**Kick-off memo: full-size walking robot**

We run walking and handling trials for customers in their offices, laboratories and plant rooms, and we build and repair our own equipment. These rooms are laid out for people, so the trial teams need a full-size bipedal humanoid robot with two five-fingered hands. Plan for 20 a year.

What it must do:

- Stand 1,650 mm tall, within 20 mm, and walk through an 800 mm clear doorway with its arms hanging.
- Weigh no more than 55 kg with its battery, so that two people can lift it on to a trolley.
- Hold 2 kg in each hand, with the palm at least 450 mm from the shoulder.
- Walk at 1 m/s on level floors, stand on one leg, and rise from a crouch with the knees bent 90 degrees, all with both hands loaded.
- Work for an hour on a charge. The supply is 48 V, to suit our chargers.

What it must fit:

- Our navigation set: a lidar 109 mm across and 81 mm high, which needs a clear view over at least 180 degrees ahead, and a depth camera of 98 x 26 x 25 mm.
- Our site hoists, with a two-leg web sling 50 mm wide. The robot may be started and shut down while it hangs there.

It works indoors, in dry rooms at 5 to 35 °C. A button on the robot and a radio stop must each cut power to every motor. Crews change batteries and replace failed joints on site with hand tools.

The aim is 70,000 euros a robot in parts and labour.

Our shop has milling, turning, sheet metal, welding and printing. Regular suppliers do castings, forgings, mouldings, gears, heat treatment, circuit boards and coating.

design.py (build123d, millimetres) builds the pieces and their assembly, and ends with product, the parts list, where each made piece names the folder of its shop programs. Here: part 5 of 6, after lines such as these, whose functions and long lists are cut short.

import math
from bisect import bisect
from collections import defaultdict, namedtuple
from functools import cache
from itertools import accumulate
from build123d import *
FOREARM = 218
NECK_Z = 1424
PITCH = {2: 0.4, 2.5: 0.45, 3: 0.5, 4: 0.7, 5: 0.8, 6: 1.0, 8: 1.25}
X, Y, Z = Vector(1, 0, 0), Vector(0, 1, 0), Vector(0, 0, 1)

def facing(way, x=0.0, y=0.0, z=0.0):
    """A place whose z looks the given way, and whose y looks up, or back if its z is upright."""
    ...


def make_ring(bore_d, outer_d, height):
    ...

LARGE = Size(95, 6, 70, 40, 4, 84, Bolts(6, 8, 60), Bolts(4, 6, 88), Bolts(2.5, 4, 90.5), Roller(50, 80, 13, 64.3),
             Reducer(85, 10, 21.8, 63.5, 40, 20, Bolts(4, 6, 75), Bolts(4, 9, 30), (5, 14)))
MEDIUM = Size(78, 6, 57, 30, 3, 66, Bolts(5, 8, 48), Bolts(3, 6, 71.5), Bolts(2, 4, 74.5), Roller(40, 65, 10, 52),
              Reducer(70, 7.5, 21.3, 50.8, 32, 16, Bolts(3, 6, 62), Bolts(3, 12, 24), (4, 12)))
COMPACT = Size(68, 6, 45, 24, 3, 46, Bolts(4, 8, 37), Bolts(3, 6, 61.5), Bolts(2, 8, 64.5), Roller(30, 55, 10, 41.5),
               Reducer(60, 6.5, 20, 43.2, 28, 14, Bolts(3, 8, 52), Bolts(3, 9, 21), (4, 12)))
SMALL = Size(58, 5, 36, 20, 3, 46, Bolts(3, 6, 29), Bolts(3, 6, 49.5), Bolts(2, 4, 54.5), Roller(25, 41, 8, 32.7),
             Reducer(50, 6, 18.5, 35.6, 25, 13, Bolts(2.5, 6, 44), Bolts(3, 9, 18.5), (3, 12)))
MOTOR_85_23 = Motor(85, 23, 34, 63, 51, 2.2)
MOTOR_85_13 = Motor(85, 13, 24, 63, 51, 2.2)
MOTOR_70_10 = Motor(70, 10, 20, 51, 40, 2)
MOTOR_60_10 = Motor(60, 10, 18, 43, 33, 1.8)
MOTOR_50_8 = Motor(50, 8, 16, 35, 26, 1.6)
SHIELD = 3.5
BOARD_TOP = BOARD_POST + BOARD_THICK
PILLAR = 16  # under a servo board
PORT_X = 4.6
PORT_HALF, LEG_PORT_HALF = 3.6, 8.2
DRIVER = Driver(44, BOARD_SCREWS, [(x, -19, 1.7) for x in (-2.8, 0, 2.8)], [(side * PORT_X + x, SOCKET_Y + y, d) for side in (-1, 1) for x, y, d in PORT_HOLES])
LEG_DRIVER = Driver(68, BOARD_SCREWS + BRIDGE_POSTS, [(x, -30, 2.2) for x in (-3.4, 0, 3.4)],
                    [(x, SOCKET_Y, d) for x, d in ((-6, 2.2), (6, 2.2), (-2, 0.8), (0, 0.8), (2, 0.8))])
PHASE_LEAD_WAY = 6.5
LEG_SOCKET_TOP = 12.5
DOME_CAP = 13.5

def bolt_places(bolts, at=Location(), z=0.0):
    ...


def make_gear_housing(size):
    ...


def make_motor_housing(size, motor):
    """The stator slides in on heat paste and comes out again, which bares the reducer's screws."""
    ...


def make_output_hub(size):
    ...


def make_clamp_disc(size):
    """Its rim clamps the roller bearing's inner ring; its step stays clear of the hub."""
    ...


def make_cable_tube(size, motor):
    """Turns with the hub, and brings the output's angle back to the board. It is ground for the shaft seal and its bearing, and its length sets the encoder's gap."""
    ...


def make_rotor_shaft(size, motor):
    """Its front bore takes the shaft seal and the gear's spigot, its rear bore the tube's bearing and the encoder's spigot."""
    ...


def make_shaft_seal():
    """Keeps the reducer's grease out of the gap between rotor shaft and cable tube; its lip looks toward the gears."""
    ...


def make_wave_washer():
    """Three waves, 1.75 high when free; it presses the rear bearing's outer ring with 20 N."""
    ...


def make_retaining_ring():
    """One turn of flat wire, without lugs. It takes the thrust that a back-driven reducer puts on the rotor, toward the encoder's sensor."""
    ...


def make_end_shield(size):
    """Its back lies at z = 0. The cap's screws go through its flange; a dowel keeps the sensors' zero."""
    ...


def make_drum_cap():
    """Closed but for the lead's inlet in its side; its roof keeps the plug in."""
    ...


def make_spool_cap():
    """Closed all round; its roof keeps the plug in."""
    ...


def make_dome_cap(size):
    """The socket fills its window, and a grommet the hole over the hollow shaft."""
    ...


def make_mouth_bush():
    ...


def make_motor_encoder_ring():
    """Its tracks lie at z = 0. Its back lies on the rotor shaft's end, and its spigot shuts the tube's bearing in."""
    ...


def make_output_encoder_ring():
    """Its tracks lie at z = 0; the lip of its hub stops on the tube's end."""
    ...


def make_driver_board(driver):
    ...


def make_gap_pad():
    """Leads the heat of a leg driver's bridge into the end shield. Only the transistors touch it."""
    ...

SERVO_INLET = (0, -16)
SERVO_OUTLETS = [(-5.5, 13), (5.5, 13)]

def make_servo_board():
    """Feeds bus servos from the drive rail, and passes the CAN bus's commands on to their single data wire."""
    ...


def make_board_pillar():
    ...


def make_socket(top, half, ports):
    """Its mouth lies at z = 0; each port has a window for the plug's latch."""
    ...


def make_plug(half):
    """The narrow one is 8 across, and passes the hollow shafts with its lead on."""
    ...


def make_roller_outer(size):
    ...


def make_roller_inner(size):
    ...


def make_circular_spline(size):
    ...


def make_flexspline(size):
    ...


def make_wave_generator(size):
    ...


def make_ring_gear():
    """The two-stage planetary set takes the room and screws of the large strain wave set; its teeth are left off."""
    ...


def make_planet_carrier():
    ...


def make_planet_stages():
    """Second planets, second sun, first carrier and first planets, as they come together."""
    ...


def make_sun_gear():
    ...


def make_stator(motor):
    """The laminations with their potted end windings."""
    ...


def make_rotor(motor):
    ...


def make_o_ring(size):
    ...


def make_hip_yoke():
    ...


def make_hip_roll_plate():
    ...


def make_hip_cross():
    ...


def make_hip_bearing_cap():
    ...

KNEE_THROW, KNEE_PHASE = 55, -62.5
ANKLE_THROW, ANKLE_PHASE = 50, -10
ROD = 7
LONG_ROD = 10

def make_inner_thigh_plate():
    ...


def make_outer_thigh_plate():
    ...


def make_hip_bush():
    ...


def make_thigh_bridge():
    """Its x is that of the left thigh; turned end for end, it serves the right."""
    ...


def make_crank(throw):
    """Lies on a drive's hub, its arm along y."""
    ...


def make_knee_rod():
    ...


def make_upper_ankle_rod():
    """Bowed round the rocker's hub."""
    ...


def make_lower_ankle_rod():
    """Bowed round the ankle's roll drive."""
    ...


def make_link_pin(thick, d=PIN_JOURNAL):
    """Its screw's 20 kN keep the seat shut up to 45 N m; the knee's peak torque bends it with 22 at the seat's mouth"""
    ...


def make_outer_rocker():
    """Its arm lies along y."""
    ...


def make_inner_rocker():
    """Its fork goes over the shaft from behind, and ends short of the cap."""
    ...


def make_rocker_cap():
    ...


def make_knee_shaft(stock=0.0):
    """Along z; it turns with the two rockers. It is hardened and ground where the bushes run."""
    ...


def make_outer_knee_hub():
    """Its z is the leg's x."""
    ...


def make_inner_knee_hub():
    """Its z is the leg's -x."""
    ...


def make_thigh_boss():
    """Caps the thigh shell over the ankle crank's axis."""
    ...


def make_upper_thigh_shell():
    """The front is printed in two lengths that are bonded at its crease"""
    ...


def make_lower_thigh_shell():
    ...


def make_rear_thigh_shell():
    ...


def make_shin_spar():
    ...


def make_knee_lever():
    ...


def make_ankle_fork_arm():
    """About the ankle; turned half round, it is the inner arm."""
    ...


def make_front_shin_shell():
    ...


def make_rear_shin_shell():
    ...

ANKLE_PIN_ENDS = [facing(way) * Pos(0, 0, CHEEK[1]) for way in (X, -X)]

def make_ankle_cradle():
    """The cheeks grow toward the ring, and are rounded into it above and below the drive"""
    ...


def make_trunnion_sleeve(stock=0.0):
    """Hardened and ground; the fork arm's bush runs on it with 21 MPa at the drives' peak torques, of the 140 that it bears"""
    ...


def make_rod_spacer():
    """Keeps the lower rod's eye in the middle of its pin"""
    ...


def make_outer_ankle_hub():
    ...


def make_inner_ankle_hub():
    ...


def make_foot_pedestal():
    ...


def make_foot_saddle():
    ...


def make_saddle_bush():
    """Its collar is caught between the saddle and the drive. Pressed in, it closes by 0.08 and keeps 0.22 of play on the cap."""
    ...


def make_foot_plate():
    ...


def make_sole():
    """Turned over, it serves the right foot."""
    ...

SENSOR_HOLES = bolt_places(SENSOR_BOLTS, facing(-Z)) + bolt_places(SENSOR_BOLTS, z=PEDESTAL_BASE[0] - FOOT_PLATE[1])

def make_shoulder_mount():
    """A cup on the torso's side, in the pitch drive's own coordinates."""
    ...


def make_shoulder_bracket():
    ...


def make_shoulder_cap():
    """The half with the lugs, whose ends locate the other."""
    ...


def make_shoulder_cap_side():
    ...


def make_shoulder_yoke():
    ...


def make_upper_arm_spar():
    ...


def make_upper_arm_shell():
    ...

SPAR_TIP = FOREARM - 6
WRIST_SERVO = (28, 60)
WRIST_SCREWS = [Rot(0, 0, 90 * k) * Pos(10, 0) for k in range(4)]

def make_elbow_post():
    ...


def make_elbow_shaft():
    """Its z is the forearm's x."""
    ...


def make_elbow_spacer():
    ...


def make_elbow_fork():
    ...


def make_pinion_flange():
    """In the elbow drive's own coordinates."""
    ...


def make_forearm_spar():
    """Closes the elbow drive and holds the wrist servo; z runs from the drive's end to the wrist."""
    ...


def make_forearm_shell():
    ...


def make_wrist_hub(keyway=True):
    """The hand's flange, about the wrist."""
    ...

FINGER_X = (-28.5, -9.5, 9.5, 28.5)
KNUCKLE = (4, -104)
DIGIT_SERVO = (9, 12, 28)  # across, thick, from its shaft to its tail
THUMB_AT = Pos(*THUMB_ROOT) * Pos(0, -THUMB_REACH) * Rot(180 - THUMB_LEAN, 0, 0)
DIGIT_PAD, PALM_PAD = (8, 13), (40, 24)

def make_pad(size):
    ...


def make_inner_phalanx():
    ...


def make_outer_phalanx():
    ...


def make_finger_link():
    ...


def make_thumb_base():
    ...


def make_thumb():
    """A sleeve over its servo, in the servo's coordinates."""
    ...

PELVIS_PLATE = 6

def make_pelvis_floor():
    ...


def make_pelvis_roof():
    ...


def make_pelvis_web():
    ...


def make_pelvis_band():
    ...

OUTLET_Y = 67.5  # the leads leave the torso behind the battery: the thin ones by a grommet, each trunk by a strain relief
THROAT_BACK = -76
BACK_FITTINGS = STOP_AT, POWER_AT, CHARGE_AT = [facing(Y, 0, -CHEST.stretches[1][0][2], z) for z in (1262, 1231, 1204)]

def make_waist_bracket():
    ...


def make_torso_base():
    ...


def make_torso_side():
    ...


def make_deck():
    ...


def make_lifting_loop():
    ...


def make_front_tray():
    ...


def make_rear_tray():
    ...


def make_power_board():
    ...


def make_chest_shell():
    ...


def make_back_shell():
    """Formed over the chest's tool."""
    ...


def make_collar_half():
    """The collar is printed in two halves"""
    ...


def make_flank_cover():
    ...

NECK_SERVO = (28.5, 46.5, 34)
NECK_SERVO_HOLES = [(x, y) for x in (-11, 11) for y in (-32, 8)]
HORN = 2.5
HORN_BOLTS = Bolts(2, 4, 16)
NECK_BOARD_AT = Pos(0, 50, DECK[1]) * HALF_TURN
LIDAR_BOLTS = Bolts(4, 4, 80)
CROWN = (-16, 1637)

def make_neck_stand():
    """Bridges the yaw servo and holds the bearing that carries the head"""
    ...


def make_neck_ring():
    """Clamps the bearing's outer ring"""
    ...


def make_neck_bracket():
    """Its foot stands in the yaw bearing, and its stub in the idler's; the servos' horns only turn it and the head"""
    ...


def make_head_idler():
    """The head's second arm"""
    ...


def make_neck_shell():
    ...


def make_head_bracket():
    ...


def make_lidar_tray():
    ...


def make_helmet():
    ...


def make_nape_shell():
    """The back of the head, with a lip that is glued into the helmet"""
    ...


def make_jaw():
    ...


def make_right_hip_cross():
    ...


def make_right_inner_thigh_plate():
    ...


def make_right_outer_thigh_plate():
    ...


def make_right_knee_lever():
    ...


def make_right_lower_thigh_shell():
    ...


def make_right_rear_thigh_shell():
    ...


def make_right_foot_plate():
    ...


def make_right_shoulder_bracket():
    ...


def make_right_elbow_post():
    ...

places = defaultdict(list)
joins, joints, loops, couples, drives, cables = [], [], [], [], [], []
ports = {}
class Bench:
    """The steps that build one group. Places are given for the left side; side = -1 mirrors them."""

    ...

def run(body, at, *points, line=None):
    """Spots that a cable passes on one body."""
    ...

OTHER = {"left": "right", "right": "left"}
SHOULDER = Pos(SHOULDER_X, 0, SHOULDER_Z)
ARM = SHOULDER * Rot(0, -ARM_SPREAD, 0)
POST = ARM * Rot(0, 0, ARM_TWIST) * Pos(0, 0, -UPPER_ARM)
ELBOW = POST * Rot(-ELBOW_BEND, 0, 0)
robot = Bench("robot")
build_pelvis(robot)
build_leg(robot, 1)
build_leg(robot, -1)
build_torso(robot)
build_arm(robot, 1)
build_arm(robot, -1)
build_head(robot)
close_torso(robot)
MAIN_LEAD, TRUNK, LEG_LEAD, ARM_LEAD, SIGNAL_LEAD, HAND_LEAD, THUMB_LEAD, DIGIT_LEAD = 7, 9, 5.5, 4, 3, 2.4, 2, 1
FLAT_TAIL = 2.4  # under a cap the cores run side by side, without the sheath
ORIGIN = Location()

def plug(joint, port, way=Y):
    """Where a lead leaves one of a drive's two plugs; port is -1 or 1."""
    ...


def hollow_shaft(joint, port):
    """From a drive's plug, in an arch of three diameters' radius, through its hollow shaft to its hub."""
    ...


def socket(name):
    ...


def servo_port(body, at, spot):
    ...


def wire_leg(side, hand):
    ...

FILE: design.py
def wire_arm(side, hand):
    lay = Bench("", side).cable
    pitch, roll, twist, elbow = (f"{hand} {joint}" for joint in ("shoulder pitch", "shoulder roll", "arm twist", "elbow"))
    shoulder, upper, post, forearm, palm = (f"{hand} {link}" for link in ("shoulder", "upper arm", "elbow post", "forearm", "hand"))
    wrist, servo_end, tails = ELBOW * Pos(0, 0, -FOREARM), WRIST_SERVO[1] + 3 - SPAR_TIP, KNUCKLE[1] + DIGIT_SERVO[2]
    board = ports[elbow][1] * Pos(0, 0, BOARD_TOP)
    lay(ARM_LEAD, socket("arm"), run("torso", ORIGIN, (72, 82, 1168), (100, 80, 1170), (114, 55, 1170), (104, 22, 1180), (91, 6, 1204)), plug(pitch, 1))
    lay(ARM_LEAD, hollow_shaft(pitch, -1), run(shoulder, SHOULDER, (-82, 0, 0), line=X), run(shoulder, SHOULDER, (-65, 10, 9), (-60, 34, 35), (-48, 57, 35), (-30, 71, 19), (-11, 73, 6)),
        run(shoulder, SHOULDER, (0, 58, 0), line=Y), hollow_shaft(roll, 1)[::-1])
    lay(ARM_LEAD, plug(roll, -1), run(upper, ARM, (2, -42.5, -53), line=Z), run(upper, ARM, (3.5, -29, -67), line=Y), plug(twist, -1))
    lay(ARM_LEAD, hollow_shaft(twist, 1), run(post, POST, (0, 0, 49), line=Z), run(post, POST, (0, 7, 34), (0, 13.5, 21), (-3, 14, 0)),
        run(forearm, ELBOW, (-5, 14, 0), (-9, 18, -13), (-16, 21, -22)), run(forearm, ELBOW, (-22.5, 22.5, -36), (-22.5, 22.5, -99), line=Z), plug(elbow, 1, X))
    lay(FLAT_TAIL, plug(elbow, -1, -Y), run(forearm, board, (0, SERVO_INLET[1] + 8, PILLAR - 8), line=Y), run(forearm, board, (*SERVO_INLET, PILLAR), line=Z))
    lay(HAND_LEAD, servo_port(forearm, board, SERVO_OUTLETS[0]), run(forearm, ELBOW, (5, 7, servo_end), line=Z))
    lay(HAND_LEAD, servo_port(forearm, board, SERVO_OUTLETS[1]), run(forearm, ELBOW, (0, 0, servo_end), line=Z), run(palm, wrist, (0, 0, -28), line=Z),
        run(palm, wrist, (-3.5, 1, -39), (-4, 4, -66), (-7, 4, tails)))
    for core in (-1.1, 0, 1.1):  # supply, return and data
        for a, b in zip(FINGER_X, FINGER_X[1:]):
            lay(DIGIT_LEAD, run(palm, wrist, (a + 2, core, tails), (a + 6, core, tails + 2.2), (b - 6, core, tails + 2.2), (b - 2, core, tails)))
        lay(DIGIT_LEAD, run(palm, wrist, (core - 6.5, -1.5, tails), (core - 4.5, -2.5, -70), (-2, -3, -67 - core)))
    # The thumb's lead is sheathed, and leaves on the side of the wrist, away from what is gripped.
    lay(THUMB_LEAD, run(palm, wrist, (-2, -2.6, -62.5), (-4.5, -2.6, -52), (-4.5, -2.6, -42)), run(palm, wrist, (3.5, -2, -35.5), (15, -2, -35.5), line=X),
        run(palm, wrist, (23, -8, -35), (26, -26, -29)), run(f"{hand} thumb", wrist * THUMB_AT, (0, 15, 1), (0, 6, 4)))


def wire_trunk():
    def lay(d, *points, start=(), end=(), side=1, body="torso"):
        Bench("", side).cable(d, start, run(body, ORIGIN, *points), end)

    lay(MAIN_LEAD, (-10, -30, 1133), (-14, -33, 1153), (-20, -44, 1173))
    lay(MAIN_LEAD, (20, -34, 1184), (30, -15, 1186), (44, 4, 1190))
    lay(MAIN_LEAD, (20, 15, 1192), (-20, 15, 1192))
    to_board = (88, 55, 1178), (78, 90, 1188), (45, 105, 1202), (17, 92, 1209)
    lay(MAIN_LEAD, (60, 15, 1185), (81, 27, 1181), *to_board, end=socket("battery"), side=-1)
    lay(MAIN_LEAD, (10, -30, 1133), (24, -26, 1154), (60, -10, 1162), (84, 22, 1172), *to_board, end=socket("battery"))
    lay(LEG_LEAD, (15, -42, 1195), (12, -25, 1220), (5, 20, 1224), (0, 42, 1242))
    lay(LEG_LEAD, (50, 38, 1284), (70, 40, 1284), (85, 58, 1283), (74, 83, 1270), (50, 86, 1245), end=socket("converter"))
    lay(LEG_LEAD, (-40, 83, 1246), (-34, 84, 1264), (-26, 70, 1277), start=socket("brake"))
    for side in (-1, 1):
        lay(ARM_LEAD, (30, 94, 1250), (72, 88, 1296), (90, 55, 1301), (60, -5, 1304), (16, -34, 1303), (11, -58, 1303), (24, -76, 1304), (42, -80, 1285), start=socket("computer"), side=side)
        lay(HAND_LEAD, (66, 79, 1223), (75, 80, 1217), (82, 72, 1212), start=socket("fan"), side=side)
        lay(SIGNAL_LEAD, (74, 78, 1200), (96, 74, 1190), (101, 52, 1188), (82, 38, 1196), (60, 36, 1200), start=socket("coil"), side=side)
    # The leads of the back shell's three fittings hang in loops, so that they are plugged in while the shell stands 150 off.
    lay(SIGNAL_LEAD, (7, 80, 1231), (32, 94, 1220), (58, 111, 1200), (62, 110, 1170), (46, 110, 1154), (30, 112, 1170), (24, 112, 1215), (30, 84, 1244), (13, 74, 1255),
        start=socket("stop"), end=run("torso", STOP_AT, (0, 0, -34), line=Z))
    to_battery = (14, 101, 1160), (16, 99, 1098), (36, 95, 1078), (56, 89, 1098), (53, 75, 1126), (45, 50, 1134), (43, 0, 1132), (34, -24, 1128), (20, -30, 1128)
    lay(SIGNAL_LEAD, (2, 84, 1220), (4, 90, 1196), *to_battery, start=run("torso", POWER_AT, (0, 0, -26), line=Z))
    lay(ARM_LEAD, (3, 95, 1194), *to_battery, start=run("torso", CHARGE_AT, (0, 0, -13), line=Z), side=-1)
    lay(ARM_LEAD, (0, 88, 1155), (0, 74, 1100), (0, 69, 1050), (0, 56, 1035), (0, 42, 1034.8), (0, 22, 1032), (0, 0, 1005), start=socket("waist"), end=hollow_shaft("waist", 1)[::-1])
    lay(SIGNAL_LEAD, (35, 23, 887), (53, 33, 894), (62, 46, 901), (50, 57, 905), (18, 57, 905), start=plug("waist", -1, -X), body="pelvis")
    lay(SIGNAL_LEAD, (2, 77, 1147), (4, 81, 1085), (0, OUTLET_Y + 4.5, 1032), (0, 92, 1004), start=socket("pelvis"),
        end=run("pelvis", ORIGIN, (0, 60, 977), (-4, 57, 942), (-40, 57, 918), (-120, 57, 906), (-144, 50, 906), (-152, 0, 906), (-144, -50, 906), (-120, -57, 906), (-18, -57, 906)))

    inlet, pitch, yaw = (servo_port("torso", NECK_BOARD_AT, spot) for spot in (SERVO_INLET, *SERVO_OUTLETS[::-1]))
    lay(SIGNAL_LEAD, (-31, 80, 1231), (-20, 102, 1262), (-4, 87, 1320), (-1, 88, 1351), (0, 75, 1360), start=socket("neck"), end=inlet)
    lay(HAND_LEAD, start=yaw, end=run("torso", ORIGIN, (5, 28, 1357), (5, 11.25, 1357), line=Y))
    lay(HAND_LEAD, (-13, 37, 1364), (-23, 26, 1382), start=pitch, end=run("neck", ORIGIN, (-14, 25, 1400), (-10, 14.25, 1406)))
    lay(LEG_LEAD, (0, -84, 1150), start=run("torso", ORIGIN, (-35, -84, 1185), line=Z), end=run("torso", ORIGIN, (35, -84, 1185), line=Z))  # Ethernet
    lay(HAND_LEAD, (70, -90, 1285), (50, -80, 1307), (42, -63, 1320), (38, -45, 1325), (30, -46, 1343), (4, -62, 1350), (0, THROAT_BACK, 1350))
    heads = ((ARM_LEAD, 0, [(0, 26, 1489), (0, 12.5, 1492)]),  # lidar, camera, microphones
             (ARM_LEAD, -4.3, [(-6, 34, 1520), (-26, 18, 1568), (-52, -16, 1588), (-67, -37, 1590), (-75, -60, 1590), (-76, -97, 1590)]),
             (SIGNAL_LEAD, 4.3, [(4, 32, 1550), (0, -6, 1605), (0, CROWN[0], CROWN[1] - 4)]))
    for d, x, end in heads:
        lay(d, (24, x - 72, 1285), (12 + x / 2, x - 70, 1295), (x, -55, 1298), (18 + x, -12 - x / 2, 1310), (42 + x, 12, 1330), (33 + x, 23 + x / 2, 1362), (14 + x, 28 + x / 2, 1384),
            end=run("neck", ORIGIN, (x, 25, 1404), (x, 22, NECK_Z)) + run("head", ORIGIN, (x, 31, 1456), (x, 35, 1474), *end))


for side, hand in ((1, "left"), (-1, "right")):
    wire_leg(side, hand)
    wire_arm(side, hand)
wire_trunk()

# ---------------------------------------------------------------- what the pieces are
AL7075, AL6061, AL5052 = "aluminium 7075-T6", "aluminium 6061-T6", "aluminium 5052-H32"
STEEL, STAINLESS, ACETAL, ABS, RESIN = "alloy steel 42CrMo4", "stainless steel 304", "acetal (POM)", "ABS", "resin"
BLACK, OXIDE, SILVER, GREY, DARK = "black anodised", "blackened steel", "#e2e2e4 paint", "#77777a plastic", "#2c2c2c plastic"


def made(material, finish):
    return {"material": material, "finish": finish}


def bought(name, material, finish, grams, **more):
    return {"bought": name, "material": material, "finish": finish, "grams": grams, **more}


def threads(spots, m, depth, male=False, pitch=None):
    return [{"male": male, "d": m, "pitch": pitch or PITCH[m], "from": list(at.position), "to": list((at * Pos(0, 0, -depth)).position)} for at in spots]


def copies(name, part):
    return [place * part for place in places[name]]


def both(**angles):
    return {f"{hand} {joint.replace('_', ' ')}": angle for joint, angle in angles.items() for hand in ("left", "right")}


def pose(*parts):
    return {drive["joint"]: 0 for drive in drives} | {joint: angle for part in parts for joint, angle in part.items()}


def stride(hand, side):
    angles = {"hip yaw": 12, "hip roll": 6, "hip pitch": -50, "knee": 75, "ankle pitch": -25, "ankle roll": 6, "shoulder pitch": 20}
    return {f"{hand} {joint}": angle for joint, angle in angles.items()} | {f"{OTHER[hand]} shoulder pitch": -35, "waist": 12 * side, "neck yaw": -25 * side}


def grip(angle):
    return both(index_finger=angle, middle_finger=angle, ring_finger=angle, little_finger=angle, thumb=-angle / 3, thumb_base=angle / 2)


READY = both(shoulder_roll=-14, arm_twist=-90, elbow=-25, wrist=-90)

PIECES = {
    "Gear housing 95": made(AL7075, BLACK),
    "Output hub 95": made(AL7075, BLACK),
    "Clamp disc 95": made(STEEL, "steel"),
    "End shield 95": made(AL6061, BLACK),
    "Roller bearing 50 outer ring": bought("crossed roller bearing 50 x 80 x 13, sealed", "bearing steel", "steel", 157),
    "Roller bearing 50 inner ring": bought("crossed roller bearing 50 x 80 x 13, sealed", "bearing steel", "steel", 113),
    "Circular spline 85": bought("strain wave reducer, large-bore cup set 25, 100 to 1, 67 N m", "cast iron", "grey steel", 210),
    "Flexspline 85": bought("strain wave reducer, large-bore cup set 25, 100 to 1, 67 N m", "alloy steel", "bright steel", 84),
    "Wave generator 85": bought("strain wave reducer, large-bore cup set 25, 100 to 1, 67 N m", "alloy steel", "steel", 126),
    "O-ring 85": {"bought": "ORING 85x1"},
    "Gear housing 78": made(AL7075, BLACK),
    "Output hub 78": made(AL7075, BLACK),
    "Clamp disc 78": made(STEEL, "steel"),
    "End shield 78": made(AL6061, BLACK),
    "Roller bearing 40 outer ring": bought("crossed roller bearing 40 x 65 x 10, sealed", "bearing steel", "steel", 93),
    "Roller bearing 40 inner ring": bought("crossed roller bearing 40 x 65 x 10, sealed", "bearing steel", "steel", 67),
    "Circular spline 70": bought("strain wave reducer, large-bore cup set 20, 100 to 1, 40 N m", "cast iron", "grey steel", 130),
    "Flexspline 70": bought("strain wave reducer, large-bore cup set 20, 100 to 1, 40 N m", "alloy steel", "bright steel", 56),
    "Wave generator 70": bought("strain wave reducer, large-bore cup set 20, 100 to 1, 40 N m", "alloy steel", "steel", 84),
    "O-ring 70": {"bought": "ORING 70x1"},
    "Gear housing 68": made(AL7075, BLACK),
    "Output hub 68": made(AL7075, BLACK),
    "Clamp disc 68": made(STEEL, "steel"),
    "End shield 68": made(AL6061, BLACK),
    "Roller bearing 30 outer ring": bought("crossed roller bearing 30 x 55 x 10, sealed", "bearing steel", "steel", 70),
    "Roller bearing 30 inner ring": bought("crossed roller bearing 30 x 55 x 10, sealed", "bearing steel", "steel", 50),
    "Circular spline 60": bought("strain wave reducer, large-bore high-torque cup set 17, 100 to 1, 31 N m", "cast iron", "grey steel", 72),
    "Flexspline 60": bought("strain wave reducer, large-bore high-torque cup set 17, 100 to 1, 31 N m", "alloy steel", "bright steel", 31),
    "Wave generator 60": bought("strain wave reducer, large-bore high-torque cup set 17, 100 to 1, 31 N m", "alloy steel", "steel", 47),
    "O-ring 60": {"bought": "ORING 60x1"},
    "Gear housing 58": made(AL7075, BLACK),
    "Output hub 58": made(AL7075, BLACK),
    "Clamp disc 58": made(STEEL, "steel"),
    "End shield 58": made(AL6061, BLACK),
    "Roller bearing 25 outer ring": bought("crossed roller bearing 25 x 41 x 8, sealed", "bearing steel", "steel", 29),
    "Roller bearing 25 inner ring": bought("crossed roller bearing 25 x 41 x 8, sealed", "bearing steel", "steel", 21),
    "Circular spline 50": bought("strain wave reducer, large-bore cup set 14, 100 to 1, 7.8 N m", "cast iron", "grey steel", 45),
    "Flexspline 50": bought("strain wave reducer, large-bore cup set 14, 100 to 1, 7.8 N m", "alloy steel", "bright steel", 18),
    "Wave generator 50": bought("strain wave reducer, large-bore cup set 14, 100 to 1, 7.8 N m", "alloy steel", "steel", 27),
    "O-ring 50": {"bought": "ORING 50x1"},
    "Motor housing 85x23": made(AL7075, BLACK),
    "Rotor shaft 85x23": made(AL7075, "aluminium"),
    "Cable tube 85x23": made(STAINLESS, "steel"),
    "Stator 85x23": bought("frameless torque motor 85 x 23, bore 51, 2.4 N m, 48 V", "silicon steel and copper", "copper", 464),
    "Rotor 85x23": bought("frameless torque motor 85 x 23, bore 51, 2.4 N m, 48 V", "steel ring with neodymium magnets", "nickel", 191),
    "Motor housing 85x13": made(AL7075, BLACK),
    "Rotor shaft 85x13": made(AL7075, "aluminium"),
    "Cable tube 85x13": made(STAINLESS, "steel"),
    "Stator 85x13": bought("frameless torque motor 85 x 13, bore 51, 1.4 N m, 48 V", "silicon steel and copper", "copper", 335),
    "Rotor 85x13": bought("frameless torque motor 85 x 13, bore 51, 1.4 N m, 48 V", "steel ring with neodymium magnets", "nickel", 120),
    "Motor housing 70x10": made(AL7075, BLACK),
    "Rotor shaft 70x10": made(AL7075, "aluminium"),
    "Cable tube 70x10": made(STAINLESS, "steel"),
    "Stator 70x10": bought("frameless torque motor 70 x 10, bore 40, 0.75 N m, 48 V", "silicon steel and copper", "copper", 193),
    "Rotor 70x10": bought("frameless torque motor 70 x 10, bore 40, 0.75 N m, 48 V", "steel ring with neodymium magnets", "nickel", 72),
    "Motor housing 60x10": made(AL7075, BLACK),
    "Rotor shaft 60x10": made(AL7075, "aluminium"),
    "Cable tube 60x10": made(STAINLESS, "steel"),
    "Stator 60x10": bought("frameless torque motor 60 x 10, bore 33, 0.48 N m, 48 V", "silicon steel and copper", "copper", 135),
    "Rotor 60x10": bought("frameless torque motor 60 x 10, bore 33, 0.48 N m, 48 V", "steel ring with neodymium magnets", "nickel", 54),
    "Motor housing 50x8": made(AL7075, BLACK),
    "Rotor shaft 50x8": made(AL7075, "aluminium"),
    "Cable tube 50x8": made(STAINLESS, "steel"),
    "Stator 50x8": bought("frameless torque motor 50 x 8, bore 26, 0.25 N m, 48 V", "silicon steel and copper", "copper", 84),
    "Rotor 50x8": bought("frameless torque motor 50 x 8, bore 26, 0.25 N m, 48 V", "steel ring with neodymium magnets", "nickel", 33),
    "Ring gear": bought("planetary reducer set, two stages, 25 to 1, 150 N m peak", "alloy steel", "steel", 250),
    "Planet carrier": bought("planetary reducer set, two stages, 25 to 1, 150 N m peak", "alloy steel", "steel", 80),
    "Planet stages": bought("planetary reducer set, two stages, 25 to 1, 150 N m peak", "alloy steel", "steel", 190),
    "Sun gear": bought("planetary reducer set, two stages, 25 to 1, 150 N m peak", "alloy steel", "steel", 10),
    "Drum cap": made(AL6061, BLACK),
    "Spool cap": made(AL6061, BLACK),
    "Dome cap 78": made(AL6061, BLACK),
    "Dome cap 68": made(AL6061, BLACK),
    "Dome cap 58": made(AL6061, BLACK),
    "Driver board": made("FR4", "black"),
    "Leg driver board": made("FR4", "black"),
    "Servo board": made("FR4", "black"),
    "Gap pad": bought("soft self-adhesive thermal gap pad 40 x 9.5 x 2.25, 6 W/m K", "silicone rubber", "grey rubber", 2.3),
    "Shaft seal": bought("rotary shaft lip seal G 10 x 14 x 3", "rubber NBR", "black rubber", 0.5),
    "Wave washer": bought("wave spring washer 23 x 26.7 x 0.3, 1.75 high, 20 N at 1", "spring steel", "steel", 0.35, flexible=True),
    "Retaining ring": bought("spiral retaining ring, light series, for a 32 bore, 0.64 thick, groove 33 x 0.7", "spring steel", "steel", 1, flexible=True),
    "Board pillar": bought("hexagon standoff M2 x 16, male and female", "brass", "nickel", 1.8,
                           threads=threads([Location()], 2, 5, male=True) + threads([Pos(0, 0, PILLAR)], 2, 6)),
    "Motor encoder ring": bought("magnetic nonius encoder disc 30 x 12, 32 and 31 pole pairs, on a steel hub with a 15 spigot", "steel", "nickel", 6),
    "Output encoder ring 10": bought("magnetic nonius encoder disc 30 x 10, 32 and 31 pole pairs, on a steel end hub", "steel", "nickel", 5.5),
    "Twin socket": bought("keyed twin board socket, each port 2 power poles 16 A and 3 signal poles 3 A", "PA6 and brass", "black plastic", 2),
    "Drive plug": bought("keyed latching cable plug, 2 power poles 16 A and 3 signal poles 3 A", "PA6 and brass", "black plastic", 1),
    "Terminator plug": bought("keyed latching plug with a CAN terminator, 120 ohm", "PA6 and brass", "black plastic", 1),
    "Leg socket": bought("keyed board socket, 2 bullet poles 20 A, 40 A peak, and 3 signal poles", "PA6 and brass", "black plastic", 2),
    "Leg plug": bought("keyed latching cable plug, 2 bullet poles 20 A, 40 A peak, and 3 signal poles", "PA6 and brass", "black plastic", 2),
    "Lead sleeve": bought("insulating sleeve 5.5 x 0.5, cut to length", "rubber", "black rubber", 0.05),
    "Mouth bush": bought("rounded cable bush 9 x 7.5", "PTFE", "white plastic", 0.4),
    "Cable bush": bought("rubber sealing bush 8.5 x 5.5 x 6, for an 8 mm hole", "rubber", "black rubber", 0.2),
    "Pelvis floor": made(AL7075, BLACK),
    "Pelvis roof": made(AL7075, BLACK),
    "Pelvis web": made(AL7075, BLACK),
    "Hip yoke": made(AL7075, BLACK),
    "Hip roll plate": made(AL7075, BLACK),
    "Shin spar": made(AL7075, BLACK),
    "Outer rocker": made(AL7075, BLACK),
    "Inner rocker": made(AL7075, BLACK),
    "Knee rod": made(AL7075, BLACK),
    "Upper ankle rod": made(AL7075, BLACK),
    "Lower ankle rod": made(AL7075, BLACK),
    "Ankle fork arm": made(AL7075, BLACK),
    "Ankle cradle": made(AL7075, BLACK),
    "Foot pedestal": made(AL7075, BLACK),
    "Foot saddle": made(AL7075, BLACK),
    "Waist bracket": made(AL7075, BLACK),
    "Torso base": made(AL7075, BLACK),
    "Torso side": made(AL7075, BLACK),
    "Deck": made(AL7075, BLACK),
    "Lifting loop": made(AL7075, BLACK),
    "Shoulder mount": made(AL7075, BLACK),
    "Shoulder yoke": made(AL7075, BLACK),
    "Elbow fork": made(AL7075, BLACK),
    "Wrist hub": made(AL7075, SILVER),
    "Left hip cross": made(AL7075, BLACK),
    "Right hip cross": made(AL7075, BLACK),
    "Left inner thigh plate": made(AL7075, BLACK),
    "Right inner thigh plate": made(AL7075, BLACK),
    "Left outer thigh plate": made(AL7075, BLACK),
    "Right outer thigh plate": made(AL7075, BLACK),
    "Left foot plate": made(AL7075, BLACK),
    "Right foot plate": made(AL7075, BLACK),
    "Left shoulder bracket": made(AL7075, BLACK),
    "Right shoulder bracket": made(AL7075, BLACK),
    "Left elbow post": made(AL7075, BLACK),
    "Right elbow post": made(AL7075, BLACK),
    "Thigh bridge": made(AL6061, BLACK),
    "Hip bearing cap": made(AL6061, BLACK),
    "Outer knee hub": made(AL6061, BLACK),
    "Inner knee hub": made(AL6061, BLACK),
    "Outer ankle hub": made(AL6061, BLACK),
    "Inner ankle hub": made(AL6061, BLACK),
    "Upper arm spar": made(AL6061, BLACK),
    "Forearm spar": made(AL6061, BLACK),
    "Elbow spacer": made(AL6061, BLACK),
    "Neck stand": made(AL6061, BLACK),
    "Neck ring": made(AL6061, BLACK),
    "Neck bracket": made(AL6061, BLACK),
    "Head bracket": made(AL6061, BLACK),
    "Head idler": made(AL6061, BLACK),
    "Lidar tray": made(AL6061, BLACK),
    "Knee shaft": made(STEEL, OXIDE),
    "Link pin 7": made(STEEL, OXIDE),
    "Link pin 10": made(STEEL, OXIDE),
    "Trunnion sleeve": made(STEEL, OXIDE),
    "Rocker cap": made(STEEL, OXIDE),
    "Elbow shaft": made(STEEL, OXIDE),
    "Pinion flange": made(STEEL, OXIDE),
    "Left knee lever": made(STEEL, OXIDE),
    "Right knee lever": made(STEEL, OXIDE),
    "Knee crank": made(STEEL, OXIDE),
    "Ankle crank": made(AL7075, BLACK),
    "Hip bush": made(ACETAL, DARK),
    "Saddle bush": made(ACETAL, DARK),
    "Rod spacer": made(AL6061, SILVER),
    "Thigh boss": made(AL6061, BLACK),
    "Sole": made("rubber", "black rubber"),
    "Digit pad": made("rubber", "grey rubber"),
    "Palm pad": made("rubber", "grey rubber"),
    "Finger link": made(STAINLESS, "steel"),
    "Power board": made("FR4", "green"),
    "Front tray": made(AL5052, BLACK),
    "Rear tray": made(AL5052, BLACK),
    "Upper thigh shell": made(RESIN, SILVER),
    "Front shin shell": made(RESIN, SILVER),
    "Rear shin shell": made(RESIN, SILVER),
    "Upper arm shell": made(RESIN, SILVER),
    "Forearm shell": made(RESIN, SILVER),
    "Collar half": made(RESIN, SILVER),
    "Flank cover": made(RESIN, SILVER),
    "Neck shell": made(RESIN, SILVER),
    "Jaw": made(RESIN, SILVER),
    "Helmet": made(RESIN, SILVER),
    "Nape shell": made(RESIN, SILVER),
    "Pelvis band": made(ABS, SILVER),
    "Chest shell": made(ABS, SILVER),
    "Back shell": made(ABS, SILVER),
    "Shoulder cap": made(RESIN, SILVER),
    "Shoulder cap side": made(RESIN, SILVER),
    "Inner phalanx": made(AL6061, SILVER),
    "Outer phalanx": made(ABS, SILVER),
    "Thumb base": made(AL6061, SILVER),
    "Thumb": made(ABS, SILVER),
    "Left lower thigh shell": made(RESIN, SILVER),
    "Right lower thigh shell": made(RESIN, SILVER),
    "Left rear thigh shell": made(RESIN, SILVER),
    "Right rear thigh shell": made(RESIN, SILVER),
    "Left hand back": made(ABS, SILVER),
    "Right hand back": made(ABS, SILVER),
    "Left palm cover": made(ABS, GREY),
    "Right palm cover": made(ABS, GREY),
    "Left foot cover": made(RESIN, "#262626 paint"),
    "Right foot cover": made(RESIN, "#262626 paint"),
    "Shoulder cowl": made(RESIN, "#77777a paint"),
    "Shoulder cover": made(RESIN, "#262626 paint"),
    "Hip cover": made(ABS, DARK),
    "Left elbow guard": made(RESIN, DARK),
    "Right elbow guard": made(RESIN, DARK),
    "Pelvis lid": made(ABS, DARK),
    "Band bracket": made(ABS, DARK),
    "Upper shell bracket": made(ABS, DARK),
    "Lower shell bracket": made(ABS, DARK),
    "Throat insert": made(ABS, DARK),
    "Chest panel": made(RESIN, DARK),
    "Force sensor": bought("six-axis force and torque sensor 60 x 26, 3 kN, 12 V", "aluminium", "aluminium", 190, threads=threads(SENSOR_HOLES, 5, 10)),
    "Rod bush 7": bought("wrapped composite bush 15 x 17 x 7", "bronze", "bronze", 2.8),
    "Rod bush 10": bought("wrapped composite bush 15 x 17 x 10", "bronze", "bronze", 4),
    "Knee bush": bought("flanged steel-backed PTFE bush 20 x 22 x 7, 140 MPa", "steel", "grey steel", 6),
    "Long knee bush": bought("flanged steel-backed PTFE bush 20 x 22 x 10, 140 MPa", "steel", "grey steel", 7.5),
    "Bevel wheel": bought("bevel gear pair, module 1.5, 16 and 24 teeth, case hardened", "alloy steel", "steel", 33),
    "Bevel pinion": bought("bevel gear pair, module 1.5, 16 and 24 teeth, case hardened", "alloy steel", "steel", 22),
    "Wrist servo": bought("planetary bus servo 28 x 60 with a keyed hollow shaft, 12 V, 5 N m peak", "steel", "steel", 150, threads=threads(WRIST_SCREWS, 3, 7)),
    "Wrist servo shaft": bought("planetary bus servo 28 x 60 with a keyed hollow shaft, 12 V, 5 N m peak", "steel", "steel", 13),
    "Neck servo": bought("bus servo 28.5 x 46.5 x 34, 12 V, 4.1 N m", "aluminium", "black plastic", 76, threads=threads([facing(-Z, *at) for at in NECK_SERVO_HOLES], 2.5, 6)),
    "Neck servo horn": bought("bus servo 28.5 x 46.5 x 34, 12 V, 4.1 N m", "aluminium", "aluminium", 5, threads=threads(bolt_places(HORN_BOLTS, z=NECK_SERVO[2] + HORN), 2, 2.3)),
    "Digit servo": bought("micro worm gear bus servo 9 x 12 x 34, 12 V, 0.5 N m", "steel", "black plastic", 13),
    "Digit servo hub": bought("micro worm gear bus servo 9 x 12 x 34, 12 V, 0.5 N m", "bronze", "bronze", 1),
    "Eye bolt": bought("eye bolt M6, stainless, shortened to 6", "stainless steel", "grey steel", 13, threads=threads([Location()], 6, PELVIS_PLATE, male=True)),
    "Branch block": bought("fused branch block 58 V: trunk terminals 80 A, three branches for blade fuses to 20 A, cable clamps, 12 V and CAN looped through", "PA6 and copper", "black plastic", 45),
    "Inertial sensor": bought("inertial measurement unit, 12 V 1 W, CAN", "aluminium", "orange paint", 30),
    "Stop receiver": bought("radio stop receiver, 12 V 1 W, two relay channels", "ABS", "black plastic", 30),
    "Battery": bought("lithium-ion battery pack 48 V 13.5 Ah, 39 cells 21700, 135 A burst, with protection board, thermistor, switch input and fused charging port", "cells in an ABS case", "blue plastic", 3500),
    "Battery stud": bought("shoulder screw M5 x 8, shoulder 6 x 5, 12.9", "alloy steel", "blackened steel", 5, threads=threads([Location()], 5, 8, male=True)),
    "Motion computer": bought("real-time motion computer, 12 V 25 W, five CAN ports, Gigabit Ethernet", "aluminium", "grey paint", 520),
    "Vision computer": bought("vision computer, 12 V 40 W, two Gigabit Ethernet ports", "aluminium", "grey paint", 560),
    "Converter": bought("DC converter 48 V to 12 V, 240 W", "aluminium", "aluminium", 280),
    "Brake chopper": bought("brake chopper with resistor and thermal fuse for a 48 V rail, cuts in at 57 V, 2 kW peak, 1 kJ", "aluminium", "aluminium", 130),
    "Fuse holder": bought("twin fuse holder with fuses 58 V, 100 A and 10 A", "PA6", "black plastic", 50),
    "Contactor": bought("DC contactor 100 A, coil 12 V, with switched precharge", "PBT", "black plastic", 190),
    "Fan": bought("axial fan 60 x 60 x 15, 12 V 2 W, 28 m3/h", "PBT", "black plastic", 35),
    "Board spacer": bought("spacer sleeve 3.2 x 6 x 6", "PA6", "white plastic", 0.2),
    "Speaker": bought("flat voice speaker 40 x 5.5, 8 ohm, 1 W", "steel", "black plastic", 10),
    "Stop button": bought("emergency stop button 16 mm, 30 mm head, twist release, 2 NC", "PA6", "red plastic", 22, threads=threads([Location()], 16, 10, male=True, pitch=1)),
    "Power button": bought("latching power button M16 x 1, potted, with a two-core lead", "stainless steel 304", "stainless steel", 16, threads=threads([Location()], 16, 15, male=True, pitch=1)),
    "Charging socket": bought("keyed charging socket M16 x 1, front mounted, two shrouded female contacts, 60 V 7 A", "zinc", "nickel", 10, threads=threads([Location()], 16, 9, male=True, pitch=1)),
    "Grommet 10": bought("slit rubber grommet 10 x 4, 1.5 mm panel", "rubber", "black rubber", 0.4),
    "Blind grommet": bought("blind rubber grommet 10, 1.5 mm panel", "rubber", "black rubber", 0.4),
    "Grommet 18": bought("rubber grommet 18 x 14, 6 mm panel", "rubber", "black rubber", 1.2),
    "Outlet grommet": bought("rubber grommet 18 x 14, 1.5 mm panel", "rubber", "black rubber", 0.8),
    "Strain relief": bought("strain relief bushing, hole 15.9 x 14.3, round cord 9.2", "PA6", "black plastic", 3),
    "Elbow bearing outer ring": bought("full-complement ball bearing 6800, 10 x 19 x 5, sealed", "bearing steel", "steel", 4),
    "Elbow bearing inner ring": bought("full-complement ball bearing 6800, 10 x 19 x 5, sealed", "bearing steel", "steel", 1.8),
    "Panel gasket": bought("panel gasket 16 x 20 x 1", "rubber", "black rubber", 0.2),
    "Panel nut": bought("panel nut M16 x 1", "PA6", "black plastic", 1, threads=threads([Pos(0, 0, 4)], 16, 4, pitch=1)),
    "Lidar": bought("16-beam lidar 109 x 81, 12 V 12 W", "aluminium", "aluminium", 820, threads=threads(bolt_places(LIDAR_BOLTS, facing(-Z)), 4, 10)),
    "Lidar window": bought("16-beam lidar 109 x 81, 12 V 12 W", "PC", "#202020 plastic", 50),
    "Depth camera": bought("stereo depth camera 98 x 26 x 25, USB 5 V", "aluminium", "#2a2a2a plastic", 80),
    "Camera plug": bought("angled USB-C plug of the camera's lead", "PVC", "black plastic", 5),
    "Microphone disc": bought("microphone array 82 x 8, USB 5 V", "ABS", "#2a2a2a plastic", 40),
    "Knurled pin 2x12": bought("knurled pin 2 x 12", "stainless steel", "steel", 0.3),
    "Knurled pin 3x16": bought("knurled pin 3 x 16", "stainless steel", "steel", 0.9),
    "Knurled pin 3x24": bought("knurled pin 3 x 24", "stainless steel", "steel", 1.3),
    "Knee shim": bought("shim ring DIN 988 20 x 28 x 2", "spring steel", "steel", 4.7),
    "Elbow shim": bought("shim ring DIN 988 10 x 16 x 1", "spring steel", "steel", 1),
    "Insert M3": {"bought": "INSERT M3x4"},
    "Insert M4": {"bought": "INSERT M4x6"},
    "Set screw M4x5": {"bought": "ISO4026 M4x5", "finish": "blackened steel"},
    "Set screw M4x10": {"bought": "ISO4026 M4x10", "finish": "blackened steel"},
    "Bearing 6700 outer ring": bought("ball bearing 6700 2RS, 10 x 15 x 4, sealed", "bearing steel", "steel", 1.3),
    "Bearing 6700 inner ring": bought("ball bearing 6700 2RS, 10 x 15 x 4, sealed", "bearing steel", "steel", 0.6),
    "Bearing 6704 outer ring": bought("ball bearing 6704 2RS, 20 x 27 x 4, sealed", "bearing steel", "steel", 3.8),
    "Bearing 6704 inner ring": bought("ball bearing 6704 2RS, 20 x 27 x 4, sealed", "bearing steel", "steel", 2.1),
    "Bearing 6705 outer ring": bought("ball bearing 6705 2RS, 25 x 32 x 4, sealed", "bearing steel", "steel", 4.5),
    "Bearing 6705 inner ring": bought("ball bearing 6705 2RS, 25 x 32 x 4, sealed", "bearing steel", "steel", 2.6),
    "Bearing 6800 outer ring": {"bought": "BEARING 6800"},
    "Bearing 6800 inner ring": {"bought": "BEARING 6800"},
    "Bearing 6804 outer ring": {"bought": "BEARING 6804"},
    "Bearing 6804 inner ring": {"bought": "BEARING 6804"},
    "Button screw M4x10": {"bought": "ISO7380 M4x10", "finish": "blackened steel"},
    "Button screw M5x12": {"bought": "ISO7380 M5x12", "finish": "blackened steel"},
    "Button screw M6x10": {"bought": "ISO7380 M6x10", "finish": "blackened steel"},
    "Cap screw M2x6": {"bought": "ISO4762 M2x6", "finish": "blackened steel"},
    "Cap screw M2x10": {"bought": "ISO4762 M2x10", "finish": "blackened steel"},
    "Cap screw M2x20": {"bought": "ISO4762 M2x20", "finish": "blackened steel"},
    "Cap screw M2.5x8": {"bought": "ISO4762 M2.5x8", "finish": "blackened steel"},
    "Cap screw M2.5x10": {"bought": "ISO4762 M2.5x10", "finish": "blackened steel"},
    "Cap screw M2.5x12": {"bought": "ISO4762 M2.5x12", "finish": "blackened steel"},
    "Cap screw M2.5x25": {"bought": "ISO4762 M2.5x25", "finish": "blackened steel"},
    "Cap screw M3x6": {"bought": "ISO4762 M3x6", "finish": "blackened steel"},
    "Cap screw M3x8": {"bought": "ISO4762 M3x8", "finish": "blackened steel"},
    "Cap screw M3x10": {"bought": "ISO4762 M3x10", "finish": "blackened steel"},
    "Cap screw M3x12": {"bought": "ISO4762 M3x12", "finish": "blackened steel"},
    "Cap screw M3x16": {"bought": "ISO4762 M3x16", "finish": "blackened steel"},
    "Cap screw M3x18": {"bought": "ISO4762 M3x18", "finish": "blackened steel"},
    "Cap screw M4x8": {"bought": "ISO4762 M4x8", "finish": "blackened steel"},
    "Cap screw M4x10": {"bought": "ISO4762 M4x10", "finish": "blackened steel"},
    "Cap screw M4x12": {"bought": "ISO4762 M4x12", "finish": "blackened steel"},
    "Cap screw M4x14": {"bought": "ISO4762 M4x14", "finish": "blackened steel"},
    "Cap screw M4x16": {"bought": "ISO4762 M4x16", "finish": "blackened steel"},
    "Cap screw M4x20": {"bought": "ISO4762 M4x20", "finish": "blackened steel"},
    "Cap screw M4x35": {"bought": "ISO4762 M4x35", "finish": "blackened steel"},
    "Cap screw M4x45": {"bought": "ISO4762 M4x45", "finish": "blackened steel"},
    "Cap screw M5x12": {"bought": "ISO4762 M5x12", "finish": "blackened steel"},
    "Cap screw M5x14": {"bought": "ISO4762 M5x14", "finish": "blackened steel"},
    "Cap screw M5x16": {"bought": "ISO4762 M5x16", "finish": "blackened steel"},
    "Cap screw M5x20": {"bought": "ISO4762 M5x20", "finish": "blackened steel"},
    "Cap screw M6x12": {"bought": "ISO4762 M6x12", "finish": "blackened steel"},
    "Cap screw M6x14": {"bought": "ISO4762 M6x14", "finish": "blackened steel"},
    "Cap screw M6x20": {"bought": "ISO4762 M6x20", "finish": "blackened steel"},
    "Flat screw M3x8": {"bought": "ISO10642 M3x8", "finish": "blackened steel"},
    "Flat screw M3x12": {"bought": "ISO10642 M3x12", "finish": "blackened steel"},
    "Flat screw M4x12": {"bought": "ISO10642 M4x12", "finish": "blackened steel"},
    "Flat screw M4x16": {"bought": "ISO10642 M4x16", "finish": "blackened steel"},
    "Flat screw M5x12": {"bought": "ISO10642 M5x12", "finish": "blackened steel"},
    "Flat screw M5x16": {"bought": "ISO10642 M5x16", "finish": "blackened steel"},
    "Flat screw M5x20": {"bought": "ISO10642 M5x20", "finish": "blackened steel"},
    "Flat screw M6x14": {"bought": "ISO10642 M6x14", "finish": "blackened steel"},
    "Flat screw M6x16": {"bought": "ISO10642 M6x16", "finish": "blackened steel"},
    "Flat screw M6x30": {"bought": "ISO10642 M6x30", "finish": "blackened steel"},
    "Flat screw M8x16": {"bought": "ISO10642 M8x16", "finish": "blackened steel"},
    "Dowel 2x6": {"bought": "ISO2338 2x6"},
    "Dowel 3x8": {"bought": "ISO2338 3x8"},
    "Dowel 4x8": {"bought": "ISO2338 4x8"},
    "Dowel 5x16": {"bought": "ISO2338 5x16"},
    "Hardened pin 3x12": bought("hardened dowel pin ISO 8734 3 x 12", "bearing steel", "steel", 0.7),
    "Hardened pin 4x12": bought("hardened dowel pin ISO 8734 4 x 12", "bearing steel", "steel", 1.2),
    "Hardened pin 5x14": bought("hardened dowel pin ISO 8734 5 x 14", "bearing steel", "steel", 2.2),
    "Hardened pin 4x16": bought("hardened dowel pin ISO 8734 4 x 16", "bearing steel", "steel", 1.6),
    "Hardened pin 4x18": bought("hardened dowel pin ISO 8734 4 x 18", "bearing steel", "steel", 1.8),
    "Hardened pin 6x28": bought("hardened dowel pin ISO 8734 6 x 28", "bearing steel", "steel", 6.2),
    "Ankle pin": bought("hardened and ground shaft 15 f7, cut to 78, both ends tapped M6", "bearing steel", "steel", 103, threads=threads(ANKLE_PIN_ENDS, 6, 12)),
    "Large washer M6": bought("large washer ISO 7093 M6, 18 x 1.6", "steel", "blackened steel", 2.8),
}

if __name__ == "__main__":
    assembly = Compound(children=[
        *copies("Gear housing 95", make_gear_housing(LARGE)),  # Gear housing 95
        *copies("Output hub 95", make_output_hub(LARGE)),  # Output hub 95
        *copies("Clamp disc 95", make_clamp_disc(LARGE)),  # Clamp disc 95
        *copies("End shield 95", make_end_shield(LARGE)),  # End shield 95
        *copies("Roller bearing 50 outer ring", make_roller_outer(LARGE)),  # Roller bearing 50 outer ring
        *copies("Roller bearing 50 inner ring", make_roller_inner(LARGE)),  # Roller bearing 50 inner ring
        *copies("Circular spline 85", make_circular_spline(LARGE)),  # Circular spline 85
        *copies("Flexspline 85", make_flexspline(LARGE)),  # Flexspline 85
        *copies("Wave generator 85", make_wave_generator(LARGE)),  # Wave generator 85
        *copies("O-ring 85", make_o_ring(LARGE)),  # O-ring 85
        *copies("Gear housing 78", make_gear_housing(MEDIUM)),  # Gear housing 78
        *copies("Output hub 78", make_output_hub(MEDIUM)),  # Output hub 78
        *copies("Clamp disc 78", make_clamp_disc(MEDIUM)),  # Clamp disc 78
        *copies("End shield 78", make_end_shield(MEDIUM)),  # End shield 78
        *copies("Roller bearing 40 outer ring", make_roller_outer(MEDIUM)),  # Roller bearing 40 outer ring
        *copies("Roller bearing 40 inner ring", make_roller_inner(MEDIUM)),  # Roller bearing 40 inner ring
        *copies("Circular spline 70", make_circular_spline(MEDIUM)),  # Circular spline 70
        *copies("Flexspline 70", make_flexspline(MEDIUM)),  # Flexspline 70
        *copies("Wave generator 70", make_wave_generator(MEDIUM)),  # Wave generator 70
        *copies("O-ring 70", make_o_ring(MEDIUM)),  # O-ring 70
        *copies("Gear housing 68", make_gear_housing(COMPACT)),  # Gear housing 68
        *copies("Output hub 68", make_output_hub(COMPACT)),  # Output hub 68
        *copies("Clamp disc 68", make_clamp_disc(COMPACT)),  # Clamp disc 68
        *copies("End shield 68", make_end_shield(COMPACT)),  # End shield 68
        *copies("Roller bearing 30 outer ring", make_roller_outer(COMPACT)),  # Roller bearing 30 outer ring
        *copies("Roller bearing 30 inner ring", make_roller_inner(COMPACT)),  # Roller bearing 30 inner ring
        *copies("Circular spline 60", make_circular_spline(COMPACT)),  # Circular spline 60
        *copies("Flexspline 60", make_flexspline(COMPACT)),  # Flexspline 60
        *copies("Wave generator 60", make_wave_generator(COMPACT)),  # Wave generator 60
        *copies("O-ring 60", make_o_ring(COMPACT)),  # O-ring 60
        *copies("Gear housing 58", make_gear_housing(SMALL)),  # Gear housing 58
        *copies("Output hub 58", make_output_hub(SMALL)),  # Output hub 58
        *copies("Clamp disc 58", make_clamp_disc(SMALL)),  # Clamp disc 58
        *copies("End shield 58", make_end_shield(SMALL)),  # End shield 58
        *copies("Roller bearing 25 outer ring", make_roller_outer(SMALL)),  # Roller bearing 25 outer ring
        *copies("Roller bearing 25 inner ring", make_roller_inner(SMALL)),  # Roller bearing 25 inner ring
        *copies("Circular spline 50", make_circular_spline(SMALL)),  # Circular spline 50
        *copies("Flexspline 50", make_flexspline(SMALL)),  # Flexspline 50
        *copies("Wave generator 50", make_wave_generator(SMALL)),  # Wave generator 50
        *copies("O-ring 50", make_o_ring(SMALL)),  # O-ring 50
        *copies("Motor housing 85x23", make_motor_housing(LARGE, MOTOR_85_23)),  # Motor housing 85x23
        *copies("Rotor shaft 85x23", make_rotor_shaft(LARGE, MOTOR_85_23)),  # Rotor shaft 85x23
        *copies("Cable tube 85x23", make_cable_tube(LARGE, MOTOR_85_23)),  # Cable tube 85x23
        *copies("Stator 85x23", make_stator(MOTOR_85_23)),  # Stator 85x23
        *copies("Rotor 85x23", make_rotor(MOTOR_85_23)),  # Rotor 85x23
        *copies("Motor housing 85x13", make_motor_housing(LARGE, MOTOR_85_13)),  # Motor housing 85x13
        *copies("Rotor shaft 85x13", make_rotor_shaft(LARGE, MOTOR_85_13)),  # Rotor shaft 85x13
        *copies("Cable tube 85x13", make_cable_tube(LARGE, MOTOR_85_13)),  # Cable tube 85x13
        *copies("Stator 85x13", make_stator(MOTOR_85_13)),  # Stator 85x13
        *copies("Rotor 85x13", make_rotor(MOTOR_85_13)),  # Rotor 85x13

        *copies("Motor housing 70x10", make_motor_housing(MEDIUM, MOTOR_70_10)),  # Motor housing 70x10
        *copies("Rotor shaft 70x10", make_rotor_shaft(MEDIUM, MOTOR_70_10)),  # Rotor shaft 70x10
        *copies("Cable tube 70x10", make_cable_tube(MEDIUM, MOTOR_70_10)),  # Cable tube 70x10
        *copies("Stator 70x10", make_stator(MOTOR_70_10)),  # Stator 70x10
        *copies("Rotor 70x10", make_rotor(MOTOR_70_10)),  # Rotor 70x10
        *copies("Motor housing 60x10", make_motor_housing(COMPACT, MOTOR_60_10)),  # Motor housing 60x10
        *copies("Rotor shaft 60x10", make_rotor_shaft(COMPACT, MOTOR_60_10)),  # Rotor shaft 60x10
        *copies("Cable tube 60x10", make_cable_tube(COMPACT, MOTOR_60_10)),  # Cable tube 60x10
        *copies("Stator 60x10", make_stator(MOTOR_60_10)),  # Stator 60x10
        *copies("Rotor 60x10", make_rotor(MOTOR_60_10)),  # Rotor 60x10
        *copies("Motor housing 50x8", make_motor_housing(SMALL, MOTOR_50_8)),  # Motor housing 50x8
        *copies("Rotor shaft 50x8", make_rotor_shaft(SMALL, MOTOR_50_8)),  # Rotor shaft 50x8
        *copies("Cable tube 50x8", make_cable_tube(SMALL, MOTOR_50_8)),  # Cable tube 50x8
        *copies("Stator 50x8", make_stator(MOTOR_50_8)),  # Stator 50x8
        *copies("Rotor 50x8", make_rotor(MOTOR_50_8)),  # Rotor 50x8
        *copies("Ring gear", make_ring_gear()),  # Ring gear
        *copies("Planet carrier", make_planet_carrier()),  # Planet carrier
        *copies("Planet stages", make_planet_stages()),  # Planet stages
        *copies("Sun gear", make_sun_gear()),  # Sun gear
        *copies("Drum cap", make_drum_cap()),  # Drum cap
        *copies("Spool cap", make_spool_cap()),  # Spool cap
        *copies("Dome cap 78", make_dome_cap(MEDIUM)),  # Dome cap 78
        *copies("Dome cap 68", make_dome_cap(COMPACT)),  # Dome cap 68
        *copies("Dome cap 58", make_dome_cap(SMALL)),  # Dome cap 58
        *copies("Driver board", make_driver_board(DRIVER)),  # Driver board
        *copies("Leg driver board", make_driver_board(LEG_DRIVER)),  # Leg driver board
        *copies("Servo board", make_servo_board()),  # Servo board
        *copies("Gap pad", make_gap_pad()),  # Gap pad
        *copies("Shaft seal", make_shaft_seal()),  # Shaft seal
        *copies("Wave washer", make_wave_washer()),  # Wave washer
        *copies("Retaining ring", make_retaining_ring()),  # Retaining ring
        *copies("Board pillar", make_board_pillar()),  # Board pillar
        *copies("Motor encoder ring", make_motor_encoder_ring()),  # Motor encoder ring
        *copies("Output encoder ring 10", make_output_encoder_ring()),  # Output encoder ring 10
        *copies("Twin socket", make_socket(DOME_CAP, PORT_HALF, (-PORT_X, PORT_X))),  # Twin socket
        *copies("Drive plug", make_plug(PORT_HALF)),  # Drive plug
        *copies("Terminator plug", make_plug(PORT_HALF)),  # Terminator plug
        *copies("Leg socket", make_socket(LEG_SOCKET_TOP, LEG_PORT_HALF, (0,))),  # Leg socket
        *copies("Leg plug", make_plug(LEG_PORT_HALF)),  # Leg plug
        *copies("Lead sleeve", make_ring(PHASE_LEAD_WAY - 1, PHASE_LEAD_WAY, SHIELD)),  # Lead sleeve
        *copies("Mouth bush", make_mouth_bush()),  # Mouth bush
        *copies("Cable bush", make_ring(5.5, 8.5, 6)),  # Cable bush
        *copies("Pelvis floor", make_pelvis_floor()),  # Pelvis floor
        *copies("Pelvis roof", make_pelvis_roof()),  # Pelvis roof
        *copies("Pelvis web", make_pelvis_web()),  # Pelvis web
        *copies("Hip yoke", make_hip_yoke()),  # Hip yoke
        *copies("Hip roll plate", make_hip_roll_plate()),  # Hip roll plate
        *copies("Shin spar", make_shin_spar()),  # Shin spar
        *copies("Outer rocker", make_outer_rocker()),  # Outer rocker
        *copies("Inner rocker", make_inner_rocker()),  # Inner rocker
        *copies("Knee rod", make_knee_rod()),  # Knee rod
        *copies("Upper ankle rod", make_upper_ankle_rod()),  # Upper ankle rod
        *copies("Lower ankle rod", make_lower_ankle_rod()),  # Lower ankle rod
        *copies("Ankle fork arm", make_ankle_fork_arm()),  # Ankle fork arm
        *copies("Ankle cradle", make_ankle_cradle()),  # Ankle cradle
        *copies("Foot pedestal", make_foot_pedestal()),  # Foot pedestal
        *copies("Foot saddle", make_foot_saddle()),  # Foot saddle
        *copies("Waist bracket", make_waist_bracket()),  # Waist bracket
        *copies("Torso base", make_torso_base()),  # Torso base
        *copies("Torso side", make_torso_side()),  # Torso side
        *copies("Deck", make_deck()),  # Deck
        *copies("Lifting loop", make_lifting_loop()),  # Lifting loop
        *copies("Shoulder mount", make_shoulder_mount()),  # Shoulder mount
        *copies("Shoulder yoke", make_shoulder_yoke()),  # Shoulder yoke
        *copies("Elbow fork", make_elbow_fork()),  # Elbow fork
        *copies("Wrist hub", make_wrist_hub()),  # Wrist hub
        *copies("Left hip cross", make_hip_cross()),  # Left hip cross
        *copies("Right hip cross", make_right_hip_cross()),  # Right hip cross
        *copies("Left inner thigh plate", make_inner_thigh_plate()),  # Left inner thigh plate
        *copies("Right inner thigh plate", make_right_inner_thigh_plate()),  # Right inner thigh plate
        *copies("Left outer thigh plate", make_outer_thigh_plate()),  # Left outer thigh plate
        *copies("Right outer thigh plate", make_right_outer_thigh_plate()),  # Right outer thigh plate
        *copies("Left foot plate", make_foot_plate()),  # Left foot plate
        *copies("Right foot plate", make_right_foot_plate()),  # Right foot plate
        *copies("Left shoulder bracket", make_shoulder_bracket()),  # Left shoulder bracket
        *copies("Right shoulder bracket", make_right_shoulder_bracket()),  # Right shoulder bracket
        *copies("Left elbow post", make_elbow_post()),  # Left elbow post
        *copies("Right elbow post", make_right_elbow_post()),  # Right elbow post
        *copies("Thigh bridge", make_thigh_bridge()),  # Thigh bridge
        *copies("Hip bearing cap", make_hip_bearing_cap()),  # Hip bearing cap
        *copies("Outer knee hub", make_outer_knee_hub()),  # Outer knee hub
        *copies("Inner knee hub", make_inner_knee_hub()),  # Inner knee hub
        *copies("Outer ankle hub", make_outer_ankle_hub()),  # Outer ankle hub
        *copies("Inner ankle hub", make_inner_ankle_hub()),  # Inner ankle hub
        *copies("Upper arm spar", make_upper_arm_spar()),  # Upper arm spar
        *copies("Forearm spar", make_forearm_spar()),  # Forearm spar
        *copies("Elbow spacer", make_elbow_spacer()),  # Elbow spacer
        *copies("Neck stand", make_neck_stand()),  # Neck stand
        *copies("Neck ring", make_neck_ring()),  # Neck ring
        *copies("Neck bracket", make_neck_bracket()),  # Neck bracket
        *copies("Head bracket", make_head_bracket()),  # Head bracket
        *copies("Head idler", make_head_idler()),  # Head idler
        *copies("Lidar tray", make_lidar_tray()),  # Lidar tray
        *copies("Knee shaft", make_knee_shaft()),  # Knee shaft
        *copies("Link pin 7", make_link_pin(ROD)),  # Link pin 7
        *copies("Link pin 10", make_link_pin(LONG_ROD)),  # Link pin 10
        *copies("Trunnion sleeve", make_trunnion_sleeve()),  # Trunnion sleeve
        *copies("Rocker cap", make_rocker_cap()),  # Rocker cap
        *copies("Elbow shaft", make_elbow_shaft()),  # Elbow shaft
        *copies("Pinion flange", make_pinion_flange()),  # Pinion flange
        *copies("Left knee lever", make_knee_lever()),  # Left knee lever
        *copies("Right knee lever", make_right_knee_lever()),  # Right knee lever
        *copies("Knee crank", make_crank(KNEE_THROW)),  # Knee crank
        *copies("Ankle crank", make_crank(ANKLE_THROW)),  # Ankle crank
        *copies("Hip bush", make_hip_bush()),  # Hip bush
        *copies("Saddle bush", make_saddle_bush()),  # Saddle bush
        *copies("Rod spacer", make_rod_spacer()),  # Rod spacer
        *copies("Thigh boss", make_thigh_boss()),  # Thigh boss
        *copies("Sole", make_sole()),  # Sole
        *copies("Digit pad", make_pad(DIGIT_PAD)),  # Digit pad
        *copies("Palm pad", make_pad(PALM_PAD)),  # Palm pad
        *copies("Finger link", make_finger_link()),  # Finger link
        *copies("Power board", make_power_board()),  # Power board
        *copies("Front tray", make_front_tray()),  # Front tray
        *copies("Rear tray", make_rear_tray()),  # Rear tray
        *copies("Upper thigh shell", make_upper_thigh_shell()),  # Upper thigh shell
        *copies("Front shin shell", make_front_shin_shell()),  # Front shin shell
        *copies("Rear shin shell", make_rear_shin_shell()),  # Rear shin shell
        *copies("Upper arm shell", make_upper_arm_shell()),  # Upper arm shell
        *copies("Forearm shell", make_forearm_shell()),  # Forearm shell
        *copies("Collar half", make_collar_half()),  # Collar half
        *copies("Flank cover", make_flank_cover()),  # Flank cover
        *copies("Neck shell", make_neck_shell()),  # Neck shell
        *copies("Jaw", make_jaw()),  # Jaw
        *copies("Helmet", make_helmet()),  # Helmet
        *copies("Nape shell", make_nape_shell()),  # Nape shell
        *copies("Pelvis band", make_pelvis_band()),  # Pelvis band
        *copies("Chest shell", make_chest_shell()),  # Chest shell
        *copies("Back shell", make_back_shell()),  # Back shell
        *copies("Shoulder cap", make_shoulder_cap()),  # Shoulder cap
        *copies("Shoulder cap side", make_shoulder_cap_side()),  # Shoulder cap side
        *copies("Inner phalanx", make_inner_phalanx()),  # Inner phalanx
        *copies("Outer phalanx", make_outer_phalanx()),  # Outer phalanx
        *copies("Thumb base", make_thumb_base()),  # Thumb base
        *copies("Thumb", make_thumb()),  # Thumb
        *copies("Left lower thigh shell", make_lower_thigh_shell()),  # Left lower thigh shell
        *copies("Right lower thigh shell", make_right_lower_thigh_shell()),  # Right lower thigh shell
        *copies("Left rear thigh shell", make_rear_thigh_shell()),  # Left rear thigh shell
        *copies("Right rear thigh shell", make_right_rear_thigh_shell()),  # Right rear thigh shell
